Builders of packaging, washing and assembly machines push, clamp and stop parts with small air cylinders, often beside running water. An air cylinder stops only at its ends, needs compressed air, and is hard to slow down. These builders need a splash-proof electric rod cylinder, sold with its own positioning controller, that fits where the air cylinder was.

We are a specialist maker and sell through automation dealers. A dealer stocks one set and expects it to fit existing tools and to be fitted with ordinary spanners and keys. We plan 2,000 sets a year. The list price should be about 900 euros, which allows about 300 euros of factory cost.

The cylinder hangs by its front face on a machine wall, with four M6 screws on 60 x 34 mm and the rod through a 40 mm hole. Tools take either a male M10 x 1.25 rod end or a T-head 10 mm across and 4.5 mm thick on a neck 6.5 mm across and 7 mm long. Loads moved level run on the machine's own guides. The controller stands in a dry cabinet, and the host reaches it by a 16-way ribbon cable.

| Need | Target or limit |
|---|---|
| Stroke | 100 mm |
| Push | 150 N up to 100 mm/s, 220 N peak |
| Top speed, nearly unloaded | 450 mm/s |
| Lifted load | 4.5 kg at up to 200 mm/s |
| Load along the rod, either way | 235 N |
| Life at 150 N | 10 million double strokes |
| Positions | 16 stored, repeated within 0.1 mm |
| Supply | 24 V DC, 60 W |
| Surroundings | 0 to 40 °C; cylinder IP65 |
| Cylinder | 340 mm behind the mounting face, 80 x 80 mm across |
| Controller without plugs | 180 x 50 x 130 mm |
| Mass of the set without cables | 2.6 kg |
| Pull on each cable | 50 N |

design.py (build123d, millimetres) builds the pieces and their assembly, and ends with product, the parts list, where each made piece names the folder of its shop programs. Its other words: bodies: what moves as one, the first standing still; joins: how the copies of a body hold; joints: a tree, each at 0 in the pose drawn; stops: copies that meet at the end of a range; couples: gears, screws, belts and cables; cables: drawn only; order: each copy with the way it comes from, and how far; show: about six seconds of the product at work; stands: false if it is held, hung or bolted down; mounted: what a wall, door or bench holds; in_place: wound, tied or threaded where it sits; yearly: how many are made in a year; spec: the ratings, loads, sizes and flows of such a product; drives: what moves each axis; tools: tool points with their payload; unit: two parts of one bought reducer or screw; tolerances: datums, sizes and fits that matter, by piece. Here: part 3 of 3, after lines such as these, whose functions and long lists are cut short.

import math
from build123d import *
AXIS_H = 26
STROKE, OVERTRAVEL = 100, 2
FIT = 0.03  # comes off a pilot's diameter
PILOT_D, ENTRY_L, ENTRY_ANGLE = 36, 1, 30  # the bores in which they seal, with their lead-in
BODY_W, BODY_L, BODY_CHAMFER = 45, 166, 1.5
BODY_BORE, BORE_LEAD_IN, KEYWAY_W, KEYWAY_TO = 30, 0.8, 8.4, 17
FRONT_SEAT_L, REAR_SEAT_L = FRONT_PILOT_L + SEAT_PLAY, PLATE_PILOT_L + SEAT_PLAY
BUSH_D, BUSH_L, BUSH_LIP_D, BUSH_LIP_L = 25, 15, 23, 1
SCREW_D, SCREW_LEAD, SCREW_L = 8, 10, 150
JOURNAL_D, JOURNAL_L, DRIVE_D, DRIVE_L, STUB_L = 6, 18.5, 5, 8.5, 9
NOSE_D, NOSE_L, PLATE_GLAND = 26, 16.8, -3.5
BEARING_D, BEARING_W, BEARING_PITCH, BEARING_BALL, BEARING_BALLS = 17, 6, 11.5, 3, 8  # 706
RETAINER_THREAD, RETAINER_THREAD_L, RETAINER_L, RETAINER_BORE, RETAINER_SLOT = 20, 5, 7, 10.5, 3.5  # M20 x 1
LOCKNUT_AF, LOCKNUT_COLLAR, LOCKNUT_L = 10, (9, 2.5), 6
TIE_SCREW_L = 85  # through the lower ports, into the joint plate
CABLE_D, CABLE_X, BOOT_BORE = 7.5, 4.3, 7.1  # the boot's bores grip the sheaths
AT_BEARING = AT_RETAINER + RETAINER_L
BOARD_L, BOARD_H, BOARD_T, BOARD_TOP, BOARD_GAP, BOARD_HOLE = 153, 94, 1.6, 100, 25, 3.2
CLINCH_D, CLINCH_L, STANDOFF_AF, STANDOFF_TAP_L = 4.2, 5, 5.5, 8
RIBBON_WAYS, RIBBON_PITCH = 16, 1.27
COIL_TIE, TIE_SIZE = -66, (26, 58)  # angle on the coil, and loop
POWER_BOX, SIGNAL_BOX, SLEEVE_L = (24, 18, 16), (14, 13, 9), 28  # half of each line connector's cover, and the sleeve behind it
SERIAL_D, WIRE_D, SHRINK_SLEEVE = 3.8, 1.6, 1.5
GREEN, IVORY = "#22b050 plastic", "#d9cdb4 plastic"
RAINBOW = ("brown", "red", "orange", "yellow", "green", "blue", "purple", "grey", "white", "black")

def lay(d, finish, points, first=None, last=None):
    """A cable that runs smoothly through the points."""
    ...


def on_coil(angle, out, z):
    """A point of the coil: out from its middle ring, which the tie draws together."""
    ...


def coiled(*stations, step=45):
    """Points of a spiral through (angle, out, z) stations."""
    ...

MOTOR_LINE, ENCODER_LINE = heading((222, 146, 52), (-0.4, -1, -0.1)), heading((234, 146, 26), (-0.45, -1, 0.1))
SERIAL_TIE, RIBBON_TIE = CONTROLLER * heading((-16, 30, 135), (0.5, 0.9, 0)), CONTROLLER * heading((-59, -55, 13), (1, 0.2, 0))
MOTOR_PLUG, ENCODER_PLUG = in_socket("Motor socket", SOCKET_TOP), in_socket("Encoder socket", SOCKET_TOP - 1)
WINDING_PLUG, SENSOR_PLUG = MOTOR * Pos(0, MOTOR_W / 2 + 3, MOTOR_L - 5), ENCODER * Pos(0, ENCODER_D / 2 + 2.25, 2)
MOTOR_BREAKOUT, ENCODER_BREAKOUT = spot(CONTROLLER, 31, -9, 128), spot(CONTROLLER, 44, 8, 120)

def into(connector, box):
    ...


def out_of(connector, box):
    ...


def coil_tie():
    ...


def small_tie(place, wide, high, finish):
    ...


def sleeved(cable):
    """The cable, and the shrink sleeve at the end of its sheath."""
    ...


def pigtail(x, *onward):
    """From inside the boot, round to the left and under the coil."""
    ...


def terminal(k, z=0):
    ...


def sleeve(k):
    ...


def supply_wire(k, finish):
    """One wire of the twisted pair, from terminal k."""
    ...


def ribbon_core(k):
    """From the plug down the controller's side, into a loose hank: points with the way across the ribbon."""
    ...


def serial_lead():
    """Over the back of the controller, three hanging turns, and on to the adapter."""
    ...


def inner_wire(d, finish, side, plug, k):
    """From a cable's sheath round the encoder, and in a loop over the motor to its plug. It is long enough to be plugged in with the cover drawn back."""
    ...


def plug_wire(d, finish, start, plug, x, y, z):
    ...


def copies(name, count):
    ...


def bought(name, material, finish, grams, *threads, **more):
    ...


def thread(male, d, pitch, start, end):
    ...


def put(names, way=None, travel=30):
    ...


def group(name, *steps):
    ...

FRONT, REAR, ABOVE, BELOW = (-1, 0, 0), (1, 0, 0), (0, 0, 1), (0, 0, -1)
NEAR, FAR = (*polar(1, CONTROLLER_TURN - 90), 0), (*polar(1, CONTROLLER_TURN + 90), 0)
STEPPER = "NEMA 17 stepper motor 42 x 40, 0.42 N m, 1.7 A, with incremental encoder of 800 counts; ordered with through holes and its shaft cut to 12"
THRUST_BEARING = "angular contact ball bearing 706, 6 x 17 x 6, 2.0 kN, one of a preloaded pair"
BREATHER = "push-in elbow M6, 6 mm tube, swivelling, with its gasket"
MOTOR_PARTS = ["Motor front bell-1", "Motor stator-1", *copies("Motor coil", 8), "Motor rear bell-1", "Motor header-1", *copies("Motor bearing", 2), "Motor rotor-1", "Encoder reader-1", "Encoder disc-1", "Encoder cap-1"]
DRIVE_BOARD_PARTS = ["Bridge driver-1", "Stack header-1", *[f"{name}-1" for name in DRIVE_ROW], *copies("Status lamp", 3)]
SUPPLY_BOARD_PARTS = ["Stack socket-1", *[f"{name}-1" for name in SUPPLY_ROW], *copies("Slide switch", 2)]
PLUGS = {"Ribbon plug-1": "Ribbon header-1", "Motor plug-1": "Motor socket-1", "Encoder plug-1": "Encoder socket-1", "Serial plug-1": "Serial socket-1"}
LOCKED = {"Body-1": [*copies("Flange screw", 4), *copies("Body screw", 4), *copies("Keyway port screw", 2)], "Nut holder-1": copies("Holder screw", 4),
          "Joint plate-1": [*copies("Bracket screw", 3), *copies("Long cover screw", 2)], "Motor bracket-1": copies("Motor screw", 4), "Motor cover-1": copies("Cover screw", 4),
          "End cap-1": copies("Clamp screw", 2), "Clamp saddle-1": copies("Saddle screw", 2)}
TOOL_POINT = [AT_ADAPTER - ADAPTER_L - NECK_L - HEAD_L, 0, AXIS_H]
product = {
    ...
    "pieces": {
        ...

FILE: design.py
        "Bearing inner ring": bought(THRUST_BEARING, "bearing steel", "ground steel", 1.9),
        "Bearing balls": bought(THRUST_BEARING, "steel balls in a brass cage", "brass", 1.2),
        "Locknut": bought("bearing locknut M6 x 0.75 with collar, self-locking", "steel", "blackened steel", 2.3, thread(False, JOURNAL_D, 0.75, 0, LOCKNUT_L)),
        "Circlip": bought("shaft circlip DIN 471 6 x 0.7, groove 5.7 x 0.8", "spring steel", "blackened spring steel", 0.14, flexible=True),
        "Coupling": bought("slit clamp coupling 16 x 17, both bores 5, relieved under the slits, for 0.1 of offset, 0.8 N m", "aluminium", "aluminium", 8),
        "Motor front bell": bought(STEPPER, "die-cast aluminium", "aluminium", 27),
        "Motor stator": bought(STEPPER, "laminated steel", "black paint", 140),
        "Motor coil": bought(STEPPER, "copper", "copper", 4.5),
        "Motor rear bell": bought(STEPPER, "die-cast aluminium", "aluminium", 26),
        "Motor header": bought(STEPPER, "PA66", "white plastic", 0.8),
        "Motor bearing": bought(STEPPER, "bearing steel", "ground steel", 5),
        "Motor rotor": bought(STEPPER, "steel", "ground steel", 82),
        "Encoder reader": bought(STEPPER, "FR4", "green plastic", 2.5),
        "Encoder disc": bought(STEPPER, "stainless steel", "stainless steel", 1.5),
        "Encoder cap": bought(STEPPER, "PBT", "black plastic", 3),
        "Winding plug": bought("crimp plug, 4-way, 2.5 mm pitch, keyed, 3 A", "PA66", "white plastic", 0.4),
        "Sensor plug": bought("crimp plug, 8-way, 1.25 mm pitch, keyed", "PA66", "white plastic", 0.4),
        "Rod bush": bought("wrapped composite bush 22 x 25 x 15", "mild steel strip with sintered bronze and PTFE lining", "bronze", 12.5),
        "Wear band": bought("split piston guide ring 30 x 27 x 4, acetal", "acetal (POM)", "white plastic", 0.75, flexible=True),
        "Pilot O-ring": {"bought": "ORING 33x1.5"},
        "Screw O-ring": {"bought": "ORING 4x1.5"},
        "Scraper": bought("press-in rod wiper seal 22 x 28 x 5, NBR on a steel ring", "rubber NBR", "black rubber", 2.5),
        "Rod seal": bought("pneumatic rod seal 22 x 30 x 5, NBR U-cup", "rubber NBR", "black rubber", 1.7),
        "Grease nipple": bought("grease nipple M5, banjo elbow, with its gasket", "brass", "nickel", 7, thread(True, 5, 0.8, 0, -3.5)),
        "Breather stud": bought(BREATHER, "brass", "nickel", 4, thread(True, 6, 1, 0, -4)),
        "Breather elbow": bought(BREATHER, "PBT", "black plastic", 2.6),
        "Breather guide": bought(BREATHER, "brass", "nickel", 0.35),
        "Flange screw": {"bought": "ISO4762 M5x25", "finish": "stainless steel"},
        "Body screw": {"bought": "ISO4762 M4x16", "finish": "stainless steel"},
        "Holder screw": {"bought": "ISO4762 M3x10", "finish": "stainless steel"},
        "Bracket screw": {"bought": "ISO4762 M3x10", "finish": "stainless steel"},
        "Motor screw": {"bought": "ISO4762 M3x45", "finish": "stainless steel"},
        "Cover screw": {"bought": "ISO7045 M3x12", "finish": "stainless steel"},
        "Long cover screw": bought("long pan-head tie screw M3 x 85, cross recess, A2", "stainless steel", "stainless steel", 5.1, thread(True, 3, 0.5, 20 - TIE_SCREW_L, -TIE_SCREW_L)),
        "Grease port screw": {"bought": "ISO7045 M3x4", "finish": "stainless steel"},
        "Sealing washer": {"bought": "NYLON M3"},
        "Keyway port screw": {"bought": "ISO4026 M3x3", "finish": "stainless steel"},
        "Board screw": {"bought": "ISO7045 M3x6"},
        "Saddle screw": {"bought": "ISO7045 M3x12", "finish": "stainless steel"},
        "Clamp screw": {"bought": "ISO7045 M3x6"},
        "Clinch standoff": {"bought": "STANDOFF M3x5"},
        "Board standoff": bought("hexagon standoff M3 x 25, female-female, 5.5 across flats, brass", "brass", "brass", 4.8, thread(False, 3, 0.5, 0, STANDOFF_TAP_L), thread(False, 3, 0.5, BOARD_GAP, BOARD_GAP - STANDOFF_TAP_L)),
        "Thermal pad": bought("thermal gap pad 10 x 5 x 3, 3 W/mK", "silicone", "grey rubber", 0.4),
        "Bridge driver": bought("microstepping driver chip DRV8461, 65 V 3 A, 2.7 W", "epoxy", "black plastic", 0.1),
        "Stack header": bought("board stacking pin header 2 x 10, 2.54 mm pitch", "PBT", "black plastic", 2.5),
        "Stack socket": bought("pin socket 2 x 10, 2.54 mm pitch", "PBT", "black plastic", 1.8),
        "Address switch": bought("piano DIP switch, 6-way", "PBT", "#3a2620 plastic", 1.5),
        "Ribbon header": bought("latched ribbon header 2 x 8, DIN 41651, right-angle", "PBT", "black plastic", 7),
        "Ribbon plug": bought("IDC ribbon plug 2 x 8, keyed", "PBT", "black plastic", 3),
        "Link jack": bought("modular jack RJ12, right-angle", "PBT", "grey plastic", 3),
        "Motor socket": bought("power header, keyed, right-angle, 5 A", "PBT", "black plastic", 4),
        "Motor plug": bought("crimp plug, keyed and latched, 5 A", "PBT", "black plastic", 4),
        "Status lamp": bought("LED 3 mm in right-angle holder, 5 mA", "PA66", "#39442f plastic", 0.3),
        "Terminal block": bought("push-in terminal block, 6-way, 5 mm pitch, 10 A, wire entries and release buttons on one face", "PA66", "#b9b6a6 plastic", 6),
        "Serial socket": bought("mini-DIN socket, 8-pin, right-angle", "PBT", "black plastic", 4),
        "Serial plug": bought("mini-DIN plug, 8-pin, moulded", "PVC", IVORY, 8),
        "Encoder socket": bought("signal header, 10-way, 2 mm pitch, right-angle", "PA66", "white plastic", 1),
        "Encoder plug": bought("crimp plug, 10-way, 2 mm pitch, keyed", "PA66", "white plastic", 0.8),
        "Slide switch": bought("slide switch, two-pole, right-angle", "PA66", "#8d8a7c plastic", 0.6),
        "Line plug": bought("in-line crimp plug in a vinyl cover, keyed and latched, 5 A", "PVC", "black plastic", 10),
        "Line socket": bought("in-line crimp socket in a vinyl cover, keyed and latched, 5 A", "PVC", "black plastic", 9),
        "Small line plug": bought("in-line crimp plug in a vinyl cover, 8-way, keyed and latched", "PVC", "black plastic", 4),
        "Small line socket": bought("in-line crimp socket in a vinyl cover, 8-way, keyed and latched", "PVC", "black plastic", 4),
        "Host plug": bought("crimp plug for the host's inputs and outputs, keyed", "PA66", "white plastic", 1.2),
        "Serial adapter": bought("RS-232 to RS-485 adapter plug", "ABS", "#1d3557 plastic", 25),
        "Lead tie": bought("cable tie 3.6 x 140", "PA66", "white plastic", 0.5, flexible=True),
    },
    "bodies": {
        "frame": ["Body-1"],  # and the controller, which only the cables join to the cylinder
        "rod": ["Rod-1", "Rod tip-1", "Tip adapter-1", "Nut holder-1", "Wear band-1", *copies("Guide shoe", 2), "Ball nut-1", *copies("Holder screw", 4)],
        # The tip ring floats between screw and rod, and the balls turn at their own speed
        "spindle": ["Ball screw-1", "Tip ring-1", "Circlip-1", *copies("Bearing inner ring", 2), "Locknut-1", "Coupling-1", "Motor rotor-1", "Encoder disc-1"],
    },
    "joins": [
        ["Rod bush-1", "Bush housing-1", "press"], ["Scraper-1", "Flange-1", "press"],
        ["Front bumper-1", "Bush housing-1", "glue"], ["Rear bumper-1", "Bearing retainer-1", "glue"],
        # These are threads: they carry the load, and anaerobic compound only locks and seals them; the screws can be undone
        ["Rod-1", "Nut holder-1", "glue"], ["Rod tip-1", "Rod-1", "glue"], ["Tip adapter-1", "Rod tip-1", "glue"], ["Bearing retainer-1", "Joint plate-1", "glue"],
        *[[screw, tapped_piece, "glue"] for tapped_piece, screws in LOCKED.items() for screw in screws],
        *[[name, "Nut holder-1", "press"] for name in copies("Guide shoe", 2)],  # only for handling: the keyways shut them in
        ["Coupling-1", "Ball screw-1", "clamp"], ["Coupling-1", "Motor rotor-1", "clamp"],
        ["Cable boot-1", "End cap-1", "snap"], ["Controller case-1", "Controller base-1", "snap"],
        *[[name, "Heat spreader-1", "press"] for name in copies("Clinch standoff", 4)],  # clinched: the sheet flows into a groove under the head
        ["Thermal pad-1", "Heat spreader-1", "glue"], *[[name, "Motor cover-1", "glue"] for name in copies("Cover gasket", 2)],  # self-adhesive
        *[[name, "Drive board-1", "solder"] for name in DRIVE_BOARD_PARTS],
        *[[name, "Supply board-1", "solder"] for name in SUPPLY_BOARD_PARTS],
        # Plugs are held by their contacts' springs and their latches, not by an interference
        *[[plug, socket, "press"] for plug, socket in PLUGS.items()],
        ["Winding plug-1", "Motor header-1", "press"], ["Sensor plug-1", "Encoder cap-1", "press"],
        ["Line plug-1", "Line socket-1", "press"], ["Small line plug-1", "Small line socket-1", "press"],
    ],
    "joints": [
        {"name": "stroke", "type": "slide", "on": "frame", "moves": "rod", "at": [0, 0, AXIS_H], "axis": list(FRONT), "range": [-OVERTRAVEL, STROKE + OVERTRAVEL]},
        {"name": "spindle", "type": "hinge", "on": "frame", "moves": "spindle", "at": [AT_BEARING + BEARING_W, 0, AXIS_H], "axis": list(FRONT)},
    ],
    "stops": [{"joint": "stroke", "at": -OVERTRAVEL, "between": ["Ball nut-1", "Rear bumper-1"]},
              {"joint": "stroke", "at": STROKE + OVERTRAVEL, "between": ["Nut holder-1", "Front bumper-1"]}],
    "couples": [{"follows": "spindle", "drive": "stroke", "ratio": -360 / SCREW_LEAD, "between": ["Ball screw-1", "Ball nut-1"], "unit": True}],
    # Sine currents of 2.4 A peak, the motor's rated 1.7 A rms, give 0.42 N m at every rotor angle: 237 N on a 10 mm lead at 90%, less 15 N for seals and guides.
    # Pushing takes 70% of that current. On 24 V the force falls with speed: 150 N up to 100 mm/s, 65 N at 250 mm/s, 20 N at 450 mm/s.
    "drives": [{"joint": "stroke", "by": ["Motor stator-1", "Motor rotor-1"], "rated": 150, "peak": 220, "speed": 450, "brake": False}],
    # The payload is lifted along the rod at up to 200 mm/s, or moved level on an outside guide. The model has no brake yet: with the drive off
    # the screw runs back under more than 25 N, so a lifted load sinks unless the machine has a counterbalance or a catch, and every set needs a spring-applied brake before release.
    "tools": [{"on": "Tip adapter-1", "at": TOOL_POINT, "payload_kg": 4.5}],

    # 24 V within 10%, 2.5 A: from the user's supply over the blue and black pair to the terminal block, then through fuse and reverse-polarity guard.
    # Motor rail, 24 V, 2 A: through the blue link on the terminal block, in whose place a normally closed stop button cuts the drive.
    # 5 V, 0.5 A: one converter on the drive board for processor and memory, one on the supply board for transceiver, line receiver and encoder.
    # Stepper, 1.7 A rms a phase: a 3 A microstepping driver on the drive board, whose reference limits it to 2.4 A peak; motor plug, motor cable, winding plug.
    # Braking: from 29 V a chopper on the drive board switches 45 ohm across the motor rail, 19 W at the peak and 4 W in the mean.
    # Encoder, A, B and index as pairs: sensor plug, encoder cable, encoder plug, line receiver on the supply board.
    # Host: 8 inputs and 4 outputs of 100 mA over the ribbon, isolated by optocouplers and fed with the host's own 24 V, 0.5 A.
    # RS-485 over the beige lead or the link jack; the slide switch beside the jack terminates the last controller of a bus, and the other one enables the serial socket.
    # The host's plug takes 24 V, 0 V, start, four position bits and arrival; the ribbon's spare cores are drawn into it too
    # The processor needs a program for commutation, homing and positions, which is no part of this design.
    "cables": [
        pigtail(CABLE_X, (303, 108, 4), *coiled((-25, -30, 4), (10, -22, 12), (38, -19, 32), (60, -12, 50), (80, -5, 57), step=25), *into(MOTOR_LINE, POWER_BOX)),
        pigtail(-CABLE_X, (311, 106, 4), *coiled((-25, -21, 4), (15, -22, 4), (45, -20, 8), (72, -20, 17), step=30), *into(ENCODER_LINE, SIGNAL_BOX)),
        *sleeved(lay(CABLE_D, "black rubber", [*out_of(MOTOR_LINE, POWER_BOX), on_coil(201, 1, 47), *coiled((235, -3, 46), (280, -8, 44), (1135, -10, 4), (1315, 15, 4), (2125, 7, 42)),
                                               (366, 226, 44), (328, 258, 64), (270, 248, 72), (220, 217, 70), (190, 168, 64), (196, 120, 59), (234, 93, 57), (285, 98, 56), on_coil(COIL_TIE, 4, 53),
                                               (362, 172, 55), (386, 209, 62), (394, 234, 82), (393, 252, 108), (388, 267, 131), (372, 281, 138), MOTOR_BREAKOUT])),
        *sleeved(lay(CABLE_D, "black rubber", [*out_of(ENCODER_LINE, SIGNAL_BOX), on_coil(203, -13, 31), *coiled((240, -16, 34), (280, -10, 35), (955, -10, 4), (1135, 16, 4), (2125, 8, 50), (2395, 14, 50)), on_coil(COIL_TIE, 22, 47),
                                               (368, 172, 47), (391, 208, 56), (400, 236, 76), (399, 259, 100), (394, 278, 117), (382, 296, 124), ENCODER_BREAKOUT])),
        *coil_tie(), *small_tie(SERIAL_TIE, 13, 8, GREEN), *small_tie(RIBBON_TIE, 22, 22, "white plastic"),
        *[inner_wire(1.1, "blue plastic", 1, WINDING_PLUG, k) for k in (-1.8, -0.6, 0.6, 1.8)],
        *[inner_wire(0.6, f"{RAINBOW[k]} plastic", -1, SENSOR_PLUG, 0.65 * (k - 3.5)) for k in range(8)],
        *[plug_wire(WIRE_D, "#23307a plastic", MOTOR_BREAKOUT, MOTOR_PLUG, 3 * k - 4.5, 2, 5) for k in range(4)],
        *[plug_wire(1, f"{RAINBOW[k]} plastic", ENCODER_BREAKOUT, ENCODER_PLUG, 2 * k - 9, 0, 2) for k in range(8)],
        supply_wire(1, "black plastic"), supply_wire(2, "#2a72b8 plastic"), *[lay(2 * WIRE_D, "white plastic", sleeve(k)) for k in (1, 2)],
        lay(WIRE_D, "#2a72b8 plastic", [terminal(4, -5), terminal(4, 2), terminal(3.9, 7), terminal(4.5, 12), terminal(5.1, 7), terminal(5, 2), terminal(5, -5)]),
        *[ribbon_core(k) for k in range(RIBBON_WAYS)],
        serial_lead(),
    ],
    "order": [
        put("Joint plate-1"),
        put(["Bearing outer ring-2", "Bearing inner ring-2", "Bearing balls-2"], FRONT),
        put(["Bearing outer ring-1", "Bearing inner ring-1", "Bearing balls-1"], FRONT),
        put("Bearing retainer-1", FRONT), put("Rear bumper-1", FRONT),
        group("screw", put(["Ball screw-1", "Ball nut-1"]), put("Nut holder-1", FRONT, 160), put(copies("Holder screw", 4), REAR, 60), put("Wear band-1", FRONT, 160),
              put("Guide shoe-1", (0, 1, 0)), put("Guide shoe-2", (0, -1, 0)), put("Tip ring-1", FRONT), put("Circlip-1", FRONT)),
        put("Pilot O-ring-3", FRONT), put(copies("Screw O-ring", 4), FRONT),  # greased, which keeps the small ones in their seats
        put("@screw", FRONT, 50), put("Locknut-1", REAR),  # soft jaws hold the screw, which is still bare
        group("rod", put("Rod-1"), put("Rod tip-1", FRONT)), put("@rod", FRONT, 150),  # one spanner on the tip's flats tightens both threads, with the holder in soft jaws
        put("Body-1", FRONT, 230), put(copies("Body screw", 4), REAR),  # 2.2 N m
        group("bush", put("Bush housing-1"), put("Rod bush-1", REAR), put("Front bumper-1", REAR), put("Pilot O-ring-1", FRONT), put("Pilot O-ring-2", REAR)),
        put("@bush", FRONT, 80),
        group("flange", put("Flange-1"), put("Rod seal-1", REAR), put("Scraper-1", FRONT)),
        put("@flange", FRONT, 70), put(copies("Flange screw", 4), FRONT, 60),  # 4 N m
        put("Motor bracket-1", REAR), put(copies("Bracket screw", 3), REAR), put("Coupling-1", REAR),
        put(MOTOR_PARTS, REAR), put(copies("Motor screw", 4), REAR, 60),
        group("boot", put("End cap-1"), put("Cable boot-1", FRONT, 40)),  # pulled in empty; the soaped cables follow from outside, before their inner plugs are fitted
        group("clamp", put("Cable clamp-1"), put("Clamp saddle-1", BELOW), put(copies("Saddle screw", 2), ABOVE)),  # on the cables, which are then drawn back
        group("cap", put("@boot"), put("@clamp", FRONT), put(copies("Clamp screw", 2), FRONT)),
        group("cover", put("Motor cover-1"), put("Cover gasket-1", FRONT), put("Cover gasket-2", REAR)),
        put(["Winding plug-1", "Sensor plug-1"], REAR),  # in the open: cover and cap hang behind the motor on the wires, whose slack is then laid over the motor
        put("@cover", REAR, 90), put(["Cover screw-1", "Cover screw-2"], FRONT, 20),  # 0.8 N m, with a long blade
        put("@cap", REAR), put(["Cover screw-3", "Cover screw-4", *copies("Long cover screw", 2)], REAR, 100),
        put("Tip adapter-1", FRONT),  # 6 N m, against a spanner on the tip's flats
        put("Sealing washer-1", ABOVE), put(["Grease nipple-1", "Grease port screw-1"], ABOVE),
        put(["Breather stud-1", "Breather elbow-1", "Breather guide-1"], ABOVE),
        put("Keyway port screw-1", (0, 1, 0)), put("Keyway port screw-2", (0, -1, 0)),  # set flush
        group("spreader", put("Heat spreader-1"), put(copies("Clinch standoff", 4), FAR), put("Thermal pad-1", NEAR)),
        group("supply board", put("Supply board-1"), put(SUPPLY_BOARD_PARTS, NEAR)),
        group("boards", put("Drive board-1"), put(DRIVE_BOARD_PARTS, FAR), put("@spreader", FAR), put(copies("Board standoff", 4), FAR), put(copies("Board screw", 8), NEAR),
              put("@supply board", FAR), put(copies("Board screw", 12)[8:], FAR)),
        group("controller", put("Controller case-1"), put("@boards", BELOW, 130), put("Controller base-1", BELOW)),  # with the case on its head
        put("@controller", ABOVE), put(list(PLUGS), ABOVE),
        put(["Line plug-1", "Small line plug-1", "Host plug-1", "Serial adapter-1"], ABOVE),
        put("Line socket-1", MOTOR_LINE.z_axis.direction, 10), put("Small line socket-1", ENCODER_LINE.z_axis.direction, 10), {"put": ["Lead tie-1"], "in_place": "tied"},
    ],
    "show": [{"move": {"stroke": STROKE}, "seconds": 1.5}, {"move": {"stroke": 40}, "seconds": 1}, {"move": {"stroke": 75}, "seconds": 1},
             {"move": {"stroke": STROKE}, "seconds": 1}, {"move": {"stroke": 0}, "seconds": 1.5}],
    "stands": False,
    "mounted": ["Flange-1"],  # the controller is screwed to a cabinet's panel of its own by its base
    "spec": {
        "grams": 2300,
        "ip": 65,  # the cylinder's; the controller is vented and goes in a cabinet
        "volts": 24, "watts": 60, "celsius": [0, 40], "ambient": 40, "rpm": 2700,
        "loads": [{"on": "Tip adapter-1", "newtons": 235, "way": list(way), "at": TOOL_POINT} for way in (REAR, FRONT)],
        "mates": [["Motor bracket-1", "NEMA 17"]],
    },
    "tolerances": {
        "Body": {"features": [{"at": [0, BODY_BORE / 2, BODY_L / 2], "size": "H8"}, *[{"at": [0, PILOT_D / 2, z], "size": "H7"} for z in (FRONT_SEAT_L / 2, BODY_L - REAR_SEAT_L / 2)]]},
        "Joint plate": {"features": [{"at": [0, (PILOT_D - FIT) / 2, -ENTRY_L], "size": "h7"}, {"at": [0, BEARING_D / 2, RETAINER_L + BEARING_W - NOSE_L], "size": "H7"}]},
        "Bush housing": {"features": [{"at": [0, BUSH_D / 2, BUSH_L / 2], "size": "H7"}]},
    },
}
